Hand-over after the visit to a job shop with small vertical machining centres.

They change vises and fixtures several times a shift and clock each one in by hand. They want a manual zero-point clamping plate: it stays on the machine table, holds a fixture by four pull studs, and gives it back in the same place, turned by 90° when wanted. The tables have no air or oil supply. We expect to sell 1,000 a year.

**It must fit**
- Studs in four 16 H6 bores on a 52 ±0.01 mm square. Stud heads are up to 16 mm; the groove root is 11.5 mm across and 1.5 mm wide or more. Its lower 45° flank measures 12 mm across at 13.5 ±0.4 mm below the seating face, alike within 0.1 mm in a set.
- Two M10 table screws 80 mm apart, with 16 mm centring sleeves standing 2.5 mm proud.
- Four M5 threads on a 30 mm square on top, for small stops.
- A 20 H7 centre bore for clocking, with at least 2 mm of clean wall.
- Their 8 mm hex keys, 200 mm long. Fixtures cover the top, so the key must work from the side.

**Targets**
- Within 120 × 120 mm and 30 mm high; under 2 kg.
- At least 12 kN total pull-down from 150 N on the key, when kept greased. It must hold with the key removed.
- No damage from 50 kN of upward pull on the four studs.
- No damage from 200 N on the key while clamping, with or without a fixture in place.
- At most four turns from open to clamped.
- Fixture back within 0.02 mm.

It lives under coolant and chips, which must not reach the works or collect under the studs. Screw heads on top must be covered.

Cost: upper middle of the market. They will pay for accuracy and long life, but not for automation.

**Design reasoning**

**What the key has to do**

150 N on 200 mm is 30 Nm, and the careless pull of 200 N is 40 Nm. The 50 kN pull-out is 12.5 kN a stud. On a 45° flank that also pushes each gripping piece back with 12.5 kN. One key must serve four studs, so I need one screw and a way to share its force equally.

**Across the screw, not along it**

The simplest drive is a right- and left-hand screw that spreads two jaws along its own axis, each jaw reaching two studs. It has few parts, but the screw pushes at the jaw's middle and the studs load it 26 mm to either side. Even at the full 30 mm of height, about 19 mm is left for the jaw, and a 12 mm thread leaves 7 mm of that. With a bar 15 mm thick, pull-out gives 12.5 kN × 26 mm / (7 × 15² / 6 mm³) = 1,240 MPa before any notch.

So the screw draws two wedges together, and these push two jaws outward, across the screw. Each ramp pushes within about 2 mm of the line of its stud, so the jaw hardly bends when it grips. The price is two more sliding pieces and the friction of the ramps.

The heights add up from the table: 0.3 mm of air, a 3.6 mm cover, 0.1 mm of play, 14 mm of jaw, 0.1 mm of play and 6.9 mm of roof. That makes 25 mm. Four flats at 108 mm on a 120 mm round leave room for the table screws.

**Ramp angle and thread**

The lips must stand clear of the bores when open and reach the grooves when shut. I allow 3.15 mm of jaw stroke; a nominal stud is met at 2.2 mm. With a 1.5 mm pitch and ramps at 35° to the spindle, three turns move each wedge 4.5 mm and each jaw 4.5 × tan 35° = 3.15 mm. At 25° the same stroke takes 4.5 turns and 6.8 mm of wedge travel, to gain force that the target doesn't need. At 45° the turns fall, but so does the force: with poor grease (friction 0.18) pull-down would be about 10 kN, under target.

At friction 0.15 the spindle pulls 30 Nm / (1.20 + 1.03 mm) = 13.4 kN, the two lengths being the effective arms of the M12 and M10 threads. Each ramp gives 13.4 / 2 / tan(35° + 8.5°) = 7.1 kN sideways. Each stud then gets 7.1 / (tan(45° + 8.5°) + 0.15) = 4.7 kN down, or 18.8 kN on four. At friction 0.18 the total is 14.2 kN. The lead angles are 2.5° and 3.0°, well under the friction angle, so the threads hold without a lock.

**One spindle that floats**

The spindle is one piece of 42CrMo4: M12 × 1.5 left-hand in front, M10 × 1.5 right-hand behind. The front wedge's thread core is 10.4 mm, so it passes over the rear thread during assembly. At 40 Nm and friction 0.12 the pull is 21.3 kN, or 407 MPa in the M10's 8.16 mm core, 506 MPa with torsion. No thrust bearing is needed, because the wedges' forces cancel in the spindle. I leave it 0.5 to 0.6 mm of float each way, so front and rear studs seat with the same force.

**Wedges and jaws**

Both are tool steel S7, milled, hardened and ground. The wedges share one outline, 27.6 mm wide and 17.5 mm high, and differ only in their thread. Springs could open the jaws, but a sticky groove could beat a spring. Instead each wedge carries two 3 mm dowels in a flange over the jaws. They run in slots parallel to the ramps and pull the jaws back with the force of the screw.

Each jaw has two fingers with conical lips. The lower cone pulls the stud down, and a pad on the finger passes the reaction to the roof. The fingers fill their windows over the whole stroke with 0.1 to 0.2 mm of play, which keeps chips out and grease in.

With no fixture in place, the jaws stop on the pocket's side walls. That is their hardest case: at 40 Nm, 11.9 kN acts 10.1 mm from the corner relief, where the bar is 8.05 mm thick and 11 mm high. That is about 1,010 MPa of bending before the relief's notch effect; the peak must be worked out against the hardened S7's yield. I place the reliefs on the diagonal to keep that thickness.

**Body, dirt and coolant**

The body is 20MnCr5: a sawn slug turned, milled, case-hardened and ground. A hard skin suits the bores and seating face, and a tough core suits the thin sections. The threads are tapped first and masked from the carbon. At 1,000 a year, dies would not pay, so every made piece starts as bar, plate or sheet.

The stud bores run right through, so they can be ground in one pass and coolant falls out through them. Grooves to the rear would be hemmed in by the sleeve seats and the cover, and at 4 × 1.5 mm would hold back all but fine chips. So each bore has its own outlet in the base, 12 mm wide and 5 mm high, straight out to the left or right. A 16 mm stud head begins 15.5 mm below the seating face, which leaves 4.5 mm of whole wall to back it above the outlet. The M5 holes are blind. O-rings squeezed by a fifth seal the spindle's nose and the two aluminium caps over the table screws. A yellow 1 mm plate closes the front O-ring's gland. A red disc lies in the centre bore and leaves 2.5 mm of straight wall above it.

The stop block and cover are laser-cut S355, ground flat. Dry, the cover's joint would let coolant creep in to the grease, so a film of flange sealant, proof against coolant and grease, lies under its rim and round the block's tenon. Bought parts are the dowels, O-rings, four M4 countersunk screws and an M6 grease nipple sunk in the left flat.

**Getting it together**

The front O-ring, plate and disc go in first. The dowels are pressed into the wedges, and both wedges are screwed on from the spindle's tail. This unit enters from below, 4.4 mm behind its place, and slides forward through the O-ring. The 4.6 mm stop block then fills the gap behind the rear wedge. The jaws drop over the dowels, and the cover on its sealant, the nipple and the grease follow. The caps go in once the plate is bolted down.

**Check against the brief**

- Size: met, 108 × 108 × 25 mm. Nipple and caps lie inside; at the front end of its float the spindle's nose can stand about 0.2 mm out of its flat.
- Mass: met, about 1.6 kg.
- Interfaces: met as drawn, with 16 H6 bores on a 52 mm square, which also takes a fixture turned by 90°, M10 screws 80 mm apart, M5 threads on 30 mm and an 8.1 mm socket in the side. The sleeve seats are 3 mm deep, and the centre bore keeps 2.5 mm of wall.
- Pull-down: met by calculation, 14.2 kN with poor grease. Run dry, at friction 0.24, it drops to about 8.6 kN, so monthly greasing is a condition.
- Holding with the key out: met at rest, as the lead angles stay under the 6.8° of friction 0.12. Under cutting vibration it is to be tested.
- 50 kN pull-out: to be tested. Each lip's root sees 12.5 kN / (6.2 × 14.8 mm²) = 136 MPa in shear, and this load alone gives the spindle at most 17.5 kN. The floor under each table screw sees 25 kN / (π × 16 × 5.5 mm²) = 90 MPa from the pull alone; the stress under the preloaded screw's full force must be worked out. The outlets take 12 × 5 mm each from the section outside the stud bores; the bores themselves take 16 × 25 mm each, and nearer the middle, where the bending is greater. The body bends most across the line of the table screws, under 25 kN × 26 mm = 650 Nm; the stress there must be worked out. The roof's bending needs the test.
- 200 N on the key: missed without a fixture, to be tested with one. The socket wall is only 1.4 mm at the hexagon's corners; I estimate up to 920 MPa there at 40 Nm, against a yield near 1,350 when hardened to about 45 HRC. In an empty plate the jaws' stop edges will bed in slightly. They must be reshaped to spread the load, which the model doesn't show yet.
- Turns: met, about 2.1 to a nominal stud and three from stop to stop.
- Return within 0.02 mm: to be tested, since it also depends on the studs' fit.
- Chips and coolant: partly missed. Coolant drains, and chips that fit through 12 × 5 mm can be washed out with it, but bigger ones stay in the stud bores and must be blown out at each change. The caps cover the table screws, though their M3 vents let coolant in and still need sealed plugs. Coolant and fines can reach the grease through the fingers' play; how far is to be tested. Before release, the shop's largest chips must be measured and the outlets made to pass them, with the 50 kN pull still held. The jaws and windows must also be redrawn to take seals at the fingers, for which the windows are too short now, without thinning the jaws' bars. The model has neither yet: its outlets are sized without that measurement, and its fingers have no seals.
- Long life: not shown. Wear of threads, ramps and lips at several changes a shift needs an endurance test.
- Cost: not costed; to be worked out for 1,000 a year before release.

One inconvenience remains. The socket is 12 mm above the table, so a long key must be re-set during each turn unless the front stands at the table's edge.

design.py (build123d, millimetres) builds the pieces and their assembly, and ends with product, the parts list, where each made piece names the folder of its shop programs. Its other words: bodies: what moves as one, the first standing still; joins: how the copies of a body hold; joints: a tree, each at 0 in the pose drawn; stops: copies that meet at the end of a range; loops: pins that close a linkage; couples: gears, screws, belts and cables; order: each copy with the way it comes from, and how far; show: about six seconds of the product at work; stands: false if it is held, hung or bolted down; mounted: what a wall, door or bench holds; along: threaded on before the wire is fixed; part_of: the larger machine; yearly: how many are made in a year; spec: the ratings, loads, sizes and flows of such a product.

FILE: design.py
"""Manual zero-point plate: a right- and left-hand spindle draws two wedges together, which spread two jaws into four pull studs."""
from math import radians, tan

from build123d import *


PLAY = 0.1  # a side, on greased guides
CLEAR = 0.2  # a side, on loose fits
EDGE = 0.3  # broken edges

# Body
BODY_D, FLATS, HEIGHT, RIM_CHAMFER = 120, 108, 25, 1
GRID, STUD_D, STUD_CHAMFER = 52, 16, 0.6  # zero 52 plate: four bores 16 H6, ground right through
SMALL_GRID, SMALL_D, SMALL_SINK_D = 30, 5, 6.8
SMALL_CORE_D, SMALL_TAP_DEPTH, SMALL_DRILL_DEPTH = 4.2, 7, 8.3  # blind M5
CENTRE_D, CENTRE_DEPTH, CENTRE_CHAMFER = 20, 4.5, 0.5  # 20 H7, for a lever indicator or a probe ball of 3
BOLT_SPAN, CAP_SEAT_D, LEAD_IN = 80, 18, 0.5  # lead-ins for the O-rings
BOLT_D, BOLT_HEAD_D, BOLT_HEAD_DEPTH = 11, 17, 16.5  # for ISO 4762 M10 table bolts
SLEEVE_D, SLEEVE_DEPTH = 16, 3  # 16 H7 for centring sleeves or round slot keys
OUTLET_W, OUTLET_DEPTH = 12, 5  # for chips and coolant, from each stud bore to the left or right, below the wall that backs the stud's head
NIPPLE_D, NIPPLE_PITCH, NIPPLE_L, NIPPLE_AF, NIPPLE_H = 6, 1, 6.5, 7, 3  # DIN 3405 A M6 x 1
NIPPLE_Y, NIPPLE_Z, NIPPLE_SEAT_D, NIPPLE_SEAT_DEPTH, NIPPLE_TAP_DEPTH = 13, 10, 12, 3.5, 12  # sunk in the left flat
NIPPLE_DRILL_DEPTH, PASSAGE_D = 15, 3  # the grease passage opens clear of the edge that the left jaw stops on
AXIS_Z = 12

# Front plate, caps and disc
PLATE_L, PLATE_H, PLATE_HOLE_D = 41, 18, 12.6
PLATE_T, DISC_T, CAP_H = 1, 1.5, 6
CAP_D, DISC_D = CAP_SEAT_D - 2 * PLAY, CENTRE_D - 2 * PLAY
CAP_SEAT_DEPTH = CAP_H + CLEAR  # the caps stay under the seating face
PULLER_D = 3  # M3 right through: it vents the cap, and a screw jacks the cap out
CORD, GLAND_DEPTH, GLAND_W = 1.5, 1.2, 2  # O-rings against dirt, squeezed by a fifth
CAP_RING_D, SOCKET_RING_D = 15.5, 11.5

# Spindle, in one piece: the front wedge passes over the smaller rear thread
KEY_AF, SOCKET_D, SOCKET_SINK_D = 8, 12, 9.4  # for an ISO 2936 key of 8
KEY_DEPTH, KEY_CORNER_R, CHIP_ROOM, DRILL_POINT = 9, 0.6, 1.5, 1.5
FRONT_THREAD_D, REAR_THREAD_D, PITCH, TURNS = 12, 10, 1.5, 3  # M12 x 1.5 left hand, M10 right hand
FRONT_THREAD_START, REAR_THREAD_START, HEAD_D = 24.5, 20, 15  # from the middle
FLOAT, FRONT_WALL = 0.6, 4.5  # the spindle floats, so that all four studs seat; the wall keeps its head in
SOCKET_AF, JOURNAL_D, SOCKET_END = KEY_AF + PLAY, SOCKET_D + 2 * PLAY, FLATS / 2 - EDGE

# Wedges, drawn open. Their ramps push the jaws out; the pins in their flanges draw the jaws back.
WEDGE_W, WEDGE_L, WEDGE_H, RAMP_ANGLE = 27.6, 14, 17.5, 35  # ramps' angle to the spindle
NOSE_X, NOSE_Y = 7.5, 26.5  # where a ramp begins
PIN_D, PIN_L, PIN_OVERSIZE, PIN_AHEAD, FLANGE_R = 3, 6, 0.01, 1.3, 2.8  # p6 dowels, pressed into honed holes
SLOPE = tan(radians(RAMP_ANGLE))
TRAVEL = TURNS * PITCH
STROKE = TRAVEL * SLOPE
WEDGE_END, PIN_X, FLANGE_L = NOSE_Y + WEDGE_L, WEDGE_W / 2 - FLANGE_R, PIN_AHEAD + FLANGE_R
HEAD_START, TAIL_END = WEDGE_END + FLOAT, WEDGE_END - FLOAT

# Jaws, drawn open. Their fingers fill the windows to the stud bores over the whole stroke, and so keep chips out and grease in.
JAW_X, JAW_Z, JAW_W, JAW_H, BAR_H = 5.5, 4, 13, 14, 11
POCKET_W, WINDOW_W, TRACK_W, CORNER_R, ROOT_R = 35, 15, 11, 3.5, 0.5  # a pad on each finger bears in its track
NOTCH_R, SLOT_W, SLOT_L, CHANNEL_W, CHANNEL_DEPTH = 2.2, 3.5, 11, 6, 1  # corner reliefs, pin slots and grease channel
NOTCH_OFFSET = 1.4  # a relief's centre from bar and finger: the bar stays thick where it bears on its end stop
# For studs with a head of 16 or less and a groove with a root of 11.5 x 1.5 or wider, whose lower 45 degree flank
# is 12 across at 13.5 +-0.4 under the seating face, all four alike within 0.1. The lips seat at GRIP_STROKE, 0.65 clear of the root
FLANK_D, FLANK_DEPTH, GRIP_STROKE = 12, 13.5, 2.2
LIP_D, LIP_LAND, LIP_FLANK, LIP_GAP = 14, 1.2, 2.5, 0.6  # open lips clear the bores by LIP_GAP
FINGER_W, PAD_W, BAR_W = WINDOW_W - 2 * PLAY, TRACK_W - 2 * PLAY, POCKET_W / 2 - STROKE - JAW_X
LIP_X = (GRID - STUD_D + LIP_D) / 2 - LIP_GAP - JAW_X
LIP_Z = HEIGHT - FLANK_DEPTH - (STUD_D - FLANK_D) / 2 - LIP_GAP + GRIP_STROKE - JAW_Z - PLAY  # under load the jaw rises to the roof

# Hollows of the body, and the block that stops the rear wedge. Without the block the drive slides back and lifts out.
BLOCK_W, BLOCK_T, BLOCK_H, TENON_W, TENON_H = 20, 4.6, 17, 10, 3
ROOM, BAY_W = 0.5, 17  # round the spindle and its head
FLOOR_Z, POCKET_Z, ROOF_Z, WELL_Z = JAW_Z - PLAY, JAW_Z + BAR_H + CLEAR, JAW_Z + JAW_H + PLAY, JAW_Z + WEDGE_H + PLAY
WELL_W, WELL_START = WEDGE_W + 2 * CLEAR, NOSE_Y - FLANGE_L - TRAVEL - ROOM
HOLLOWS = {  # width, from y, to y, up to z
    "front well": (WELL_W, -WEDGE_END, -WELL_START, WELL_Z),
    "rear well": (WELL_W, WELL_START, WEDGE_END + BLOCK_T, WELL_Z),
    "head bay": (BAY_W, FRONT_WALL - FLATS / 2, -NOSE_Y, AXIS_Z + HEAD_D / 2 + ROOM),
    "trough": (REAR_THREAD_D + 2 * ROOM, -NOSE_Y, NOSE_Y, ROOF_Z),
    **{f"{end} {name}": (GRID, y - width / 2, y + width / 2, z)
       for name, width, z in (("track", TRACK_W, ROOF_Z), ("window", WINDOW_W, POCKET_Z)) for end, y in (("front", -GRID / 2), ("rear", GRID / 2))},
    "pocket": (POCKET_W, -GRID / 2, GRID / 2, POCKET_Z),
}

# Bottom cover
COVER_W, COVER_L, COVER_T, COVER_R = 49, 101, 3.6, 6.5
RECESS_W, RECESS_L = COVER_W + 2 * ROOT_R, COVER_L + 2 * ROOT_R
SCREW_SPAN_X, SCREW_SPAN_Y = COVER_W - 2 * COVER_R, COVER_L - 2 * COVER_R
SCREW_D, SCREW_L, SCREW_HEAD_D, SCREW_KEY = 4, 10, 8.96, 2.5  # ISO 10642 M4 x 10, fitted with threadlocker
SCREW_HOLE_D, SCREW_SINK_D = 4.5, 9
SCREW_CORE_D, SCREW_TAP_DEPTH, SCREW_DRILL_DEPTH = 3.3, 8, 10.5

FRONT = Plane(origin=(0, -FLATS / 2, AXIS_Z), x_dir=(1, 0, 0), z_dir=(0, -1, 0))
LEFT = Plane(origin=(-FLATS / 2, NIPPLE_Y, NIPPLE_Z), x_dir=(0, -1, 0), z_dir=(-1, 0, 0))
STUDS = GridLocations(GRID, GRID, 2, 2).locations
SMALL_HOLES = GridLocations(SMALL_GRID, SMALL_GRID, 2, 2).locations
BOLTS = GridLocations(BOLT_SPAN, 0, 2, 1).locations
SCREWS = GridLocations(SCREW_SPAN_X, SCREW_SPAN_Y, 2, 2).locations
JAWS = [Rot(0, 0, turn) * Pos(JAW_X, 0, JAW_Z) for turn in (0, 180)]
WEDGES = [Rot(0, 0, turn) * Pos(0, NOSE_Y, JAW_Z) for turn in (180, 0)]
LIPS = [Pos(LIP_X, side * GRID / 2) for side in (-1, 1)]
PINS = [Pos(side * PIN_X, -PIN_AHEAD) for side in (-1, 1)]
THREAD_Z = AXIS_Z - JAW_Z
STANDING = (Align.CENTER, Align.CENTER, Align.MIN)


def hollow_plan(width, start, end):
    with BuildSketch(mode=Mode.PRIVATE) as plan:
        with Locations((0, (start + end) / 2)):
            RectangleRounded(width, end - start, CORNER_R)
    return plan.sketch


def make_body():
    with BuildPart() as body:
        with BuildSketch():
            Circle(BODY_D / 2)
            Rectangle(FLATS, FLATS, mode=Mode.INTERSECT)
        extrude(amount=HEIGHT)
        chamfer(body.edges().filter_by(Plane.XY), RIM_CHAMFER)

        # Top: stud bores, M5 holes, centre bore and bolt holes
        with Locations((0, 0, HEIGHT)):
            with Locations(STUDS):
                CounterSinkHole(STUD_D / 2, STUD_D / 2 + STUD_CHAMFER, counter_sink_angle=90)
            with Locations(SMALL_HOLES):
                CounterSinkHole(SMALL_D / 2, SMALL_SINK_D / 2, SMALL_TAP_DEPTH, 90)
                Hole(SMALL_CORE_D / 2, SMALL_DRILL_DEPTH)
            with Locations(BOLTS):
                CounterBoreHole(BOLT_D / 2, BOLT_HEAD_D / 2, BOLT_HEAD_DEPTH)
                CounterSinkHole(CAP_SEAT_D / 2, CAP_SEAT_D / 2 + LEAD_IN, CAP_SEAT_DEPTH, 60)
            Hole(CENTRE_D / 2, CENTRE_DEPTH)
        chamfer(body.edges(Select.LAST).sort_by(Axis.Z)[-1], CENTRE_CHAMFER)

        # Underside: cover recess, hollows for the drive, screw holes, sleeve seats and outlets
        with BuildSketch(mode=Mode.PRIVATE) as recess:
            RectangleRounded(RECESS_W, RECESS_L, COVER_R + ROOT_R)
        for plan, depth in [*[(hollow_plan(*sizes), z) for *sizes, z in HOLLOWS.values()], (recess.sketch, FLOOR_Z)]:
            with BuildPart(mode=Mode.SUBTRACT) as hollow:
                extrude(plan, depth)
                fillet(hollow.edges().group_by(Axis.Z)[-1], ROOT_R)
        with Locations(SCREWS):
            Cylinder(SCREW_CORE_D / 2, FLOOR_Z + SCREW_DRILL_DEPTH, align=STANDING, mode=Mode.SUBTRACT)
            Cylinder(SCREW_D / 2, FLOOR_Z + SCREW_TAP_DEPTH, align=STANDING, mode=Mode.SUBTRACT)
        with Locations(-Plane.XY), Locations(BOLTS):
            CounterSinkHole(SLEEVE_D / 2, SLEEVE_D / 2 + EDGE, SLEEVE_DEPTH, 90)
        with BuildSketch():
            with GridLocations(FLATS, GRID, 2, 2):
                Rectangle(FLATS - GRID, OUTLET_W)
        extrude(amount=OUTLET_DEPTH, mode=Mode.SUBTRACT)

        # Front: recess for the plate, bore for the spindle with the gland of its O-ring
        with BuildSketch(FRONT):
            SlotOverall(PLATE_L + 2 * CLEAR, PLATE_H + 2 * CLEAR)
        extrude(amount=-PLATE_T, mode=Mode.SUBTRACT)
        with Locations(FRONT):
            CounterBoreHole(JOURNAL_D / 2, SOCKET_D / 2 + GLAND_DEPTH, PLATE_T + GLAND_W, FRONT_WALL + CORNER_R)

        # Left: seat of the grease nipple, and its passage to the pocket
        with Locations(LEFT):
            CounterBoreHole(NIPPLE_D / 2, NIPPLE_SEAT_D / 2, NIPPLE_SEAT_DEPTH, NIPPLE_TAP_DEPTH)
            Hole((NIPPLE_D - NIPPLE_PITCH) / 2, NIPPLE_DRILL_DEPTH)
            Hole(PASSAGE_D / 2, (FLATS - POCKET_W) / 2)
    return body.part


def jaw_plan(ramp_shift=0, notched=True):
    ramp_y = NOSE_Y - (NOSE_X - JAW_X - ramp_shift) / SLOPE
    inner, end = (GRID - FINGER_W) / 2, (GRID + FINGER_W) / 2
    with BuildSketch(mode=Mode.PRIVATE) as plan:
        with BuildLine():
            Polyline((BAR_W, 0), (BAR_W, inner), (JAW_W, inner), (JAW_W, end), ((end - ramp_y) * SLOPE, end), (0, ramp_y), (0, 0))
            mirror(about=Plane.XZ)
        make_face()
        if notched:
            with Locations([(BAR_W + NOTCH_OFFSET, side * (inner - NOTCH_OFFSET)) for side in (-1, 1)]):
                Circle(NOTCH_R, mode=Mode.SUBTRACT)
        else:
            fillet([v for v in plan.vertices() if abs(v.X - BAR_W) + abs(abs(v.Y) - inner) < PLAY], CORNER_R)
    return plan.sketch


def pin_slots():
    # Parallel to the ramps and open toward the jaw's middle; the pin lies close to the flank that it pulls on
    with BuildSketch(mode=Mode.PRIVATE) as slots:
        with Locations(Location((PIN_X - JAW_X, NOSE_Y - PIN_AHEAD), -RAMP_ANGLE)):
            with Locations(((SLOT_W - PIN_D) / 2 - PLAY, FLOAT + (SLOT_W - SLOT_L) / 2)):
                SlotOverall(SLOT_L, SLOT_W, rotation=90)
        mirror(about=Plane.XZ)
    return slots.sketch


def make_jaw():
    # Origin in the middle of the lower edge toward the spindle
    with BuildPart() as jaw:
        extrude(jaw_plan(), BAR_H)
        chamfer([e for e in jaw.edges().group_by(Axis.Z)[-1] if e.center().X > BAR_W / 2], ROOT_R)
        with BuildSketch():
            with GridLocations(0, GRID, 1, 2):
                Rectangle(2 * JAW_W, PAD_W)
            add(jaw_plan(), mode=Mode.INTERSECT)
        extrude(amount=JAW_H)
        chamfer(jaw.edges().group_by(Axis.Z)[-1].filter_by(Axis.X), ROOT_R)
        extrude(Pos(0, 0, BAR_H) * pin_slots(), JAW_H - BAR_H, dir=(0, 0, 1), mode=Mode.SUBTRACT)
        for z, flip in ((LIP_Z + LIP_LAND + LIP_FLANK, 0), (LIP_Z - LIP_FLANK, 180)):  # the lower cone of each lip pulls its stud down
            with Locations(LIPS), Locations(Location((0, 0, z), (flip, 0, 0))):
                CounterSinkHole(LIP_D / 2, LIP_D / 2 + LIP_FLANK, counter_sink_angle=90)
        with Locations((0, 0, BAR_H - CHANNEL_DEPTH)):
            Box(2 * JAW_W, CHANNEL_W, CHANNEL_DEPTH, align=STANDING, mode=Mode.SUBTRACT)
    return jaw.part


def flange_plan():
    with BuildSketch(mode=Mode.PRIVATE) as plan:
        with Locations((0, -FLANGE_L)):
            Rectangle(WEDGE_W, FLANGE_L + WEDGE_L, align=(Align.CENTER, Align.MIN))
        fillet(plan.vertices().group_by(Axis.Y)[0], FLANGE_R)
        fillet(plan.vertices().group_by(Axis.Y)[-1], CORNER_R)
    return plan.sketch


def wedge_plan(ramp_shift=0):
    nose, side = NOSE_X + ramp_shift, WEDGE_W / 2
    with BuildSketch(mode=Mode.PRIVATE) as plan:
        with BuildLine():
            Polyline((0, 0), (nose, 0), (side, (side - nose) / SLOPE), (side, WEDGE_L), (0, WEDGE_L))
            mirror(about=Plane.YZ)
        make_face()
        fillet(plan.vertices().group_by(Axis.Y)[-1], CORNER_R)
    return plan.sketch


def make_wedge(thread_d):
    # Origin in the middle of the nose's lower edge
    with BuildPart() as wedge:
        extrude(wedge_plan(), WEDGE_H, dir=(0, 0, 1))
        extrude(Pos(0, 0, WEDGE_H) * flange_plan(), JAW_H + CLEAR - WEDGE_H)
        chamfer(wedge.edges().group_by(Axis.Z)[-1], ROOT_R)
        with Locations((0, 0, WEDGE_H)), Locations(PINS):
            CounterSinkHole(PIN_D / 2, PIN_D / 2 + CLEAR, counter_sink_angle=90)
        with Locations((0, 0, THREAD_Z)), Locations(Plane.ZX.offset(WEDGE_L)):
            CounterSinkHole(thread_d / 2, thread_d / 2 + EDGE, counter_sink_angle=90)
    return wedge.part


def make_front_wedge():
    return make_wedge(FRONT_THREAD_D)


def make_rear_wedge():
    return make_wedge(REAR_THREAD_D)


def spindle_outline():
    # (radius, z) from the tail to the socket
    neck, crest, head, nose = REAR_THREAD_D / 2, FRONT_THREAD_D / 2, HEAD_D / 2, SOCKET_D / 2
    step, relief, shoulder = crest - neck, HEAD_START - 2 * PITCH, FLATS / 2 - FRONT_WALL - FLOAT
    return [(neck - step, -TAIL_END), (neck, step - TAIL_END), (neck, FRONT_THREAD_START), (crest, FRONT_THREAD_START + step),
            (crest, relief - step), (neck, relief), (neck, HEAD_START), (head, HEAD_START), (head, shoulder - head + nose),
            (nose, shoulder), (nose, SOCKET_END - 2 * LEAD_IN), (nose - LEAD_IN, SOCKET_END)]


def make_spindle():
    # Origin midway between the wedges, socket toward +z
    with BuildPart() as spindle:
        with BuildSketch(Plane.XZ) as half:
            floor = SOCKET_END - KEY_DEPTH - CHIP_ROOM
            Polygon((0, -TAIL_END), *spindle_outline(), (KEY_AF / 2, SOCKET_END), (KEY_AF / 2, floor), (0, floor - DRILL_POINT), align=None)
            fillet(half.vertices().sort_by_distance((REAR_THREAD_D / 2, HEAD_START))[0], ROOT_R)
        revolve(axis=Axis.Z)
        with Locations((0, 0, SOCKET_END)):
            CounterSinkHole(KEY_AF / 2, SOCKET_SINK_D / 2, KEY_DEPTH, 90)
        with BuildSketch(Plane.XY.offset(SOCKET_END)) as socket:
            RegularPolygon(SOCKET_AF / 2, 6, major_radius=False)
            fillet(socket.vertices(), KEY_CORNER_R)
        extrude(amount=-KEY_DEPTH, mode=Mode.SUBTRACT)
    return spindle.part


def make_stop_block():
    # Origin between its shoulders; the tenon stands in the cover
    with BuildPart() as block:
        with BuildSketch():
            Rectangle(BLOCK_W, BLOCK_H, align=(Align.CENTER, Align.MIN))
            Rectangle(TENON_W, TENON_H, align=(Align.CENTER, Align.MAX))
        extrude(amount=BLOCK_T)
    return block.part


def make_bottom_cover():
    # Origin in the middle of the outer face
    with BuildPart() as cover:
        with BuildSketch():
            RectangleRounded(COVER_W, COVER_L, COVER_R)
            with Locations(STUDS):
                Circle(STUD_D / 2 + CLEAR, mode=Mode.SUBTRACT)
            with Locations((0, WEDGE_END + BLOCK_T / 2)):
                Rectangle(TENON_W + 2 * CLEAR, BLOCK_T + 2 * CLEAR, mode=Mode.SUBTRACT)
        extrude(amount=COVER_T)
        with Locations(-Plane.XY), Locations(SCREWS):
            CounterSinkHole(SCREW_HOLE_D / 2, SCREW_SINK_D / 2, counter_sink_angle=90)
    return cover.part


def make_front_plate():
    with BuildPart() as plate:
        with BuildSketch():
            SlotOverall(PLATE_L, PLATE_H)
            Circle(PLATE_HOLE_D / 2, mode=Mode.SUBTRACT)
        extrude(amount=PLATE_T)
    return plate.part


def make_bolt_cap():
    with BuildPart() as cap:
        Cylinder(CAP_D / 2, CAP_H, align=STANDING)
        chamfer(cap.edges().filter_by(GeomType.CIRCLE), EDGE)
        with BuildSketch(Plane.XY.offset(CAP_H / 2)):
            Circle(CAP_SEAT_D / 2)
            Circle(CAP_SEAT_D / 2 - GLAND_DEPTH, mode=Mode.SUBTRACT)
        extrude(amount=GLAND_W / 2, both=True, mode=Mode.SUBTRACT)
        Hole(PULLER_D / 2)
    return cap.part


def make_centre_disc():
    with BuildPart() as disc:
        Cylinder(DISC_D / 2, DISC_T, align=STANDING)
        chamfer(disc.edges().sort_by(Axis.Z)[-1], EDGE)
    return disc.part


def make_return_pin():
    with BuildPart() as pin:
        Cylinder((PIN_D + PIN_OVERSIZE) / 2, PIN_L, align=STANDING)
        chamfer(pin.edges().filter_by(GeomType.CIRCLE), EDGE)
    return pin.part


def make_grease_nipple():
    with BuildPart() as nipple:
        with BuildSketch():
            RegularPolygon(NIPPLE_AF / 2, 6, major_radius=False)
        extrude(amount=NIPPLE_H)
        with Locations((0, 0, -NIPPLE_L)):
            Cylinder(NIPPLE_D / 2, NIPPLE_L, align=STANDING)
        with Locations((0, 0, NIPPLE_H)):
            CounterSinkHole(NIPPLE_D / 6, NIPPLE_D / 2, counter_sink_angle=120)
    return nipple.part


def make_cover_screw():
    head_h = (SCREW_HEAD_D - SCREW_D) / 2
    with BuildPart() as screw:
        with BuildSketch(Plane.XZ):
            Polygon((0, 0), (0, -SCREW_L), (SCREW_D / 2, -SCREW_L), (SCREW_D / 2, -head_h), (SCREW_HEAD_D / 2, 0), align=None)
        revolve(axis=Axis.Z)
        with BuildSketch():
            RegularPolygon(SCREW_KEY / 2, 6, major_radius=False)
        extrude(amount=-SCREW_D / 2, mode=Mode.SUBTRACT)
    return screw.part


def make_o_ring(bore):
    with BuildPart() as ring:
        Torus((bore + CORD) / 2, CORD / 2)
    return ring.part


if __name__ == "__main__":
    jaw, pin, cap, screw, cap_ring = make_jaw(), make_return_pin(), make_bolt_cap(), make_cover_screw(), make_o_ring(CAP_RING_D)
    screw_z = FLOOR_Z - COVER_T + (SCREW_SINK_D - SCREW_HEAD_D) / 2
    assembly = Compound(children=[
        Location() * make_body(),  # Body-1
        Location((0, 0, AXIS_Z), (90, 0, 90)) * make_spindle(),  # Spindle-1
        WEDGES[0] * make_front_wedge(),  # Front wedge-1
        WEDGES[1] * make_rear_wedge(),  # Rear wedge-1
        *[wedge * place * Pos(0, 0, WEDGE_H - CLEAR - PIN_L) * pin for wedge in WEDGES for place in PINS],  # Return pin
        *[place * jaw for place in JAWS],  # Jaw
        Location((0, WEDGE_END + BLOCK_T, FLOOR_Z), (90, 0, 0)) * make_stop_block(),  # Stop block-1
        Location((0, 0, FLOOR_Z - COVER_T)) * make_bottom_cover(),  # Bottom cover-1
        *[place * Location((0, 0, screw_z), (180, 0, 0)) * screw for place in SCREWS],  # Cover screw
        Location(LEFT.offset(-NIPPLE_SEAT_DEPTH)) * make_grease_nipple(),  # Grease nipple-1
        Location(FRONT.offset(-PLATE_T - GLAND_W / 2)) * make_o_ring(SOCKET_RING_D),  # Socket O-ring-1
        Location(FRONT.offset(-PLATE_T)) * make_front_plate(),  # Front plate-1
        Location((0, 0, HEIGHT - CENTRE_DEPTH)) * make_centre_disc(),  # Centre disc-1
        *[place * Pos(0, 0, HEIGHT - CAP_SEAT_DEPTH) * cap for place in BOLTS],  # Bolt cap
        *[place * Pos(0, 0, HEIGHT - CAP_SEAT_DEPTH + CAP_H / 2) * cap_ring for place in BOLTS],  # Cap O-ring
    ])

SHUT = 360 * TURNS  # degrees, clockwise
UP, DOWN, FORE, AFT = [0, 0, 1], [0, 0, -1], [0, -1, 0], [0, 1, 0]
product = {
    "name": "Manual zero-point clamping plate, 52 mm grid",
    "yearly": 1000,
    "pieces": {
        "Body": {"folder": "body", "material": "case-hardening steel 20MnCr5", "finish": "#c6c8cb steel"},
        "Spindle": {"folder": "spindle", "material": "alloy steel 42CrMo4", "finish": "blackened steel", "threads": [
            {"male": True, "d": FRONT_THREAD_D, "pitch": PITCH, "from": [0, 0, FRONT_THREAD_START], "to": [0, 0, HEAD_START - 2 * PITCH], "left": True},
            {"male": True, "d": REAR_THREAD_D, "pitch": PITCH, "from": [0, 0, -REAR_THREAD_START], "to": [0, 0, -TAIL_END]}]},
        "Front wedge": {"folder": "front_wedge", "material": "tool steel S7", "finish": "blackened steel", "threads": [
            {"male": False, "d": FRONT_THREAD_D, "pitch": PITCH, "from": [0, 0, THREAD_Z], "to": [0, WEDGE_L, THREAD_Z], "left": True}]},
        "Rear wedge": {"folder": "rear_wedge", "material": "tool steel S7", "finish": "blackened steel", "threads": [
            {"male": False, "d": REAR_THREAD_D, "pitch": PITCH, "from": [0, 0, THREAD_Z], "to": [0, WEDGE_L, THREAD_Z]}]},
        "Jaw": {"folder": "jaw", "material": "tool steel S7", "finish": "blackened steel"},
        "Stop block": {"folder": "stop_block", "material": "structural steel S355", "finish": "blackened steel"},
        "Bottom cover": {"folder": "bottom_cover", "material": "structural steel S355", "finish": "blackened steel"},
        "Front plate": {"folder": "front_plate", "material": "aluminium 5052-H32", "finish": "#f0c850 anodised"},
        "Centre disc": {"folder": "centre_disc", "material": "aluminium 6061-T6", "finish": "#e8404c anodised"},
        "Bolt cap": {"folder": "bolt_cap", "material": "aluminium 6061-T6", "finish": "#e8404c anodised"},
        "Cover screw": {"bought": f"ISO10642 M{SCREW_D}x{SCREW_L}"},
        "Return pin": {"bought": f"hardened dowel pin {PIN_D} p6 x {PIN_L}", "material": "bearing steel 100Cr6", "finish": "steel"},
        "Grease nipple": {"bought": f"grease nipple DIN 3405 A M{NIPPLE_D}x{NIPPLE_PITCH}", "material": "steel", "finish": "zinc steel", "threads": [
            {"male": True, "d": NIPPLE_D, "pitch": NIPPLE_PITCH, "from": [0, 0, 0], "to": [0, 0, -NIPPLE_L]}]},
        "Socket O-ring": {"bought": f"ORING {SOCKET_RING_D}x{CORD}", "material": "rubber NBR"},
        "Cap O-ring": {"bought": f"ORING {CAP_RING_D}x{CORD}", "material": "rubber NBR"},
    },
    "bodies": {
        "frame": ["Body-1"],
        "spindle": ["Spindle-1"],
        "front wedge": ["Front wedge-1", "Return pin-1", "Return pin-2"], "rear wedge": ["Rear wedge-1", "Return pin-3", "Return pin-4"],
        "right jaw": ["Jaw-1"], "left jaw": ["Jaw-2"],
    },
    "joins": [
        ["Front plate-1", "Body-1", "glue"], ["Centre disc-1", "Body-1", "glue"],  # coolant-proof epoxy, on degreased faces
        *[[f"Return pin-{n}", "Front wedge-1" if n < 3 else "Rear wedge-1", "press"] for n in (1, 2, 3, 4)],
        ["Cap O-ring-1", "Body-1", "press"], ["Cap O-ring-2", "Body-1", "press"],  # pushed in by thumb and held by the rings' friction
    ],
    "joints": [
        {"name": "spindle", "type": "hinge", "on": "frame", "moves": "spindle", "at": [0, FRONT_WALL - FLATS / 2, AXIS_Z], "axis": AFT, "range": [0, SHUT]},
        {"name": "front wedge", "type": "slide", "on": "frame", "moves": "front wedge", "at": [0, -NOSE_Y, AXIS_Z], "axis": AFT, "range": [0, TRAVEL]},
        {"name": "rear wedge", "type": "slide", "on": "frame", "moves": "rear wedge", "at": [0, NOSE_Y, AXIS_Z], "axis": FORE, "range": [0, TRAVEL]},
        {"name": "right jaw", "type": "slide", "on": "frame", "moves": "right jaw", "at": [JAW_X, 0, AXIS_Z], "axis": [1, 0, 0], "range": [0, STROKE]},
        {"name": "left jaw", "type": "slide", "on": "frame", "moves": "left jaw", "at": [-JAW_X, 0, AXIS_Z], "axis": [-1, 0, 0], "range": [0, STROKE]},
    ],
    "couples": [
        {"follows": "front wedge", "drive": "spindle", "ratio": PITCH / 360, "between": ["Front wedge-1", "Spindle-1"], "left": True},
        {"follows": "rear wedge", "drive": "spindle", "ratio": PITCH / 360, "between": ["Rear wedge-1", "Spindle-1"]},
    ],
    "loops": [  # each return pin runs in its slot
        {"between": [jaw, wedge], "type": "slot", "at": [x * PIN_X, y * (NOSE_Y - PIN_AHEAD), JAW_Z + (BAR_H + JAW_H) / 2], "axis": UP,
         "along": [x * SLOPE, y, 0]}
        for jaw, x in (("right jaw", 1), ("left jaw", -1)) for wedge, y in (("front wedge", -1), ("rear wedge", 1))],
    "stops": [  # through the threads, these also end the spindle's three turns
        {"joint": "front wedge", "at": 0, "between": ["Front wedge-1", "Body-1"]},
        {"joint": "rear wedge", "at": 0, "between": ["Rear wedge-1", "Stop block-1"]},
        {"joint": "right jaw", "at": STROKE, "between": ["Jaw-1", "Body-1"]},
        {"joint": "left jaw", "at": STROKE, "between": ["Jaw-2", "Body-1"]},
    ],
    "order": [
        {"put": ["Body-1"]},
        {"put": ["Socket O-ring-1"], "from": FORE, "travel": 8},
        {"put": ["Front plate-1"], "from": FORE, "travel": 10},
        {"put": ["Centre disc-1"], "from": UP, "travel": 10},
        {"group": "front", "steps": [{"put": ["Front wedge-1"]}, {"put": ["Return pin-1", "Return pin-2"], "from": UP, "travel": 10}]},
        {"group": "rear", "steps": [{"put": ["Rear wedge-1"]}, {"put": ["Return pin-3", "Return pin-4"], "from": UP, "travel": 10}]},
        {"group": "drive", "steps": [  # the front wedge is screwed up to the head, the rear one until the tail lies 2 x FLOAT under its back
            {"put": ["Spindle-1"]},
            {"put": ["@front"], "from": AFT, "travel": 85},
            {"put": ["@rear"], "from": AFT, "travel": 20}]},
        {"put": ["@drive"], "path": [[0, BLOCK_T - CLEAR, 0], [0, 0, -HEIGHT]]},
        {"put": ["Stop block-1", "Jaw-1", "Jaw-2"], "from": DOWN, "travel": 25},
        {"put": ["Bottom cover-1"], "from": DOWN, "travel": 10},  # on a film of flange sealant, also round the tenon
        {"put": [f"Cover screw-{n}" for n in (1, 2, 3, 4)], "from": DOWN, "travel": 15},
        {"put": ["Grease nipple-1"], "from": [-1, 0, 0], "travel": 15},
        *[step for n in (1, 2) for step in (  # the caps go in once the plate is bolted down
            {"group": f"cap {n}", "steps": [{"put": [f"Bolt cap-{n}"]}, {"put": [f"Cap O-ring-{n}"], "from": DOWN, "travel": 6}]},
            {"put": [f"@cap {n}"], "from": UP, "travel": 10})],
    ],
    "show": [{"move": {"spindle": SHUT}, "seconds": 3}, {"move": {"spindle": 0}, "seconds": 3}],
    "part_of": "machining centre",
    "stands": False,
    "mounted": ["Body-1"],
    "spec": {
        "size": [FLATS, FLATS, HEIGHT],
        "grams": 1630,
        "mates": [["Body-1", "zero 52 plate", [0, 0, HEIGHT], UP]],
        # The hand works through a 200 mm hex key, which is no piece of the plate: 150 N give 30 Nm
        "work": [{"drive": "spindle", "by": "hand", "out": out, "travel": STROKE, "newtons": 10000, "rated": 30000}
                 for out in ("right jaw", "left jaw")],
        "loads": [{"joint": "spindle", "newton_metres": 45}] + [
            {"on": f"Jaw-{n}", "newtons": 21200, "way": [inward, 0, 1], "at": list((jaw * lip * Pos(-LIP_D / 2 - ROOM, 0, LIP_Z - ROOM)).position)}
            for n, jaw, inward in zip((1, 2), JAWS, (-1, 1)) for lip in LIPS],
    },
}
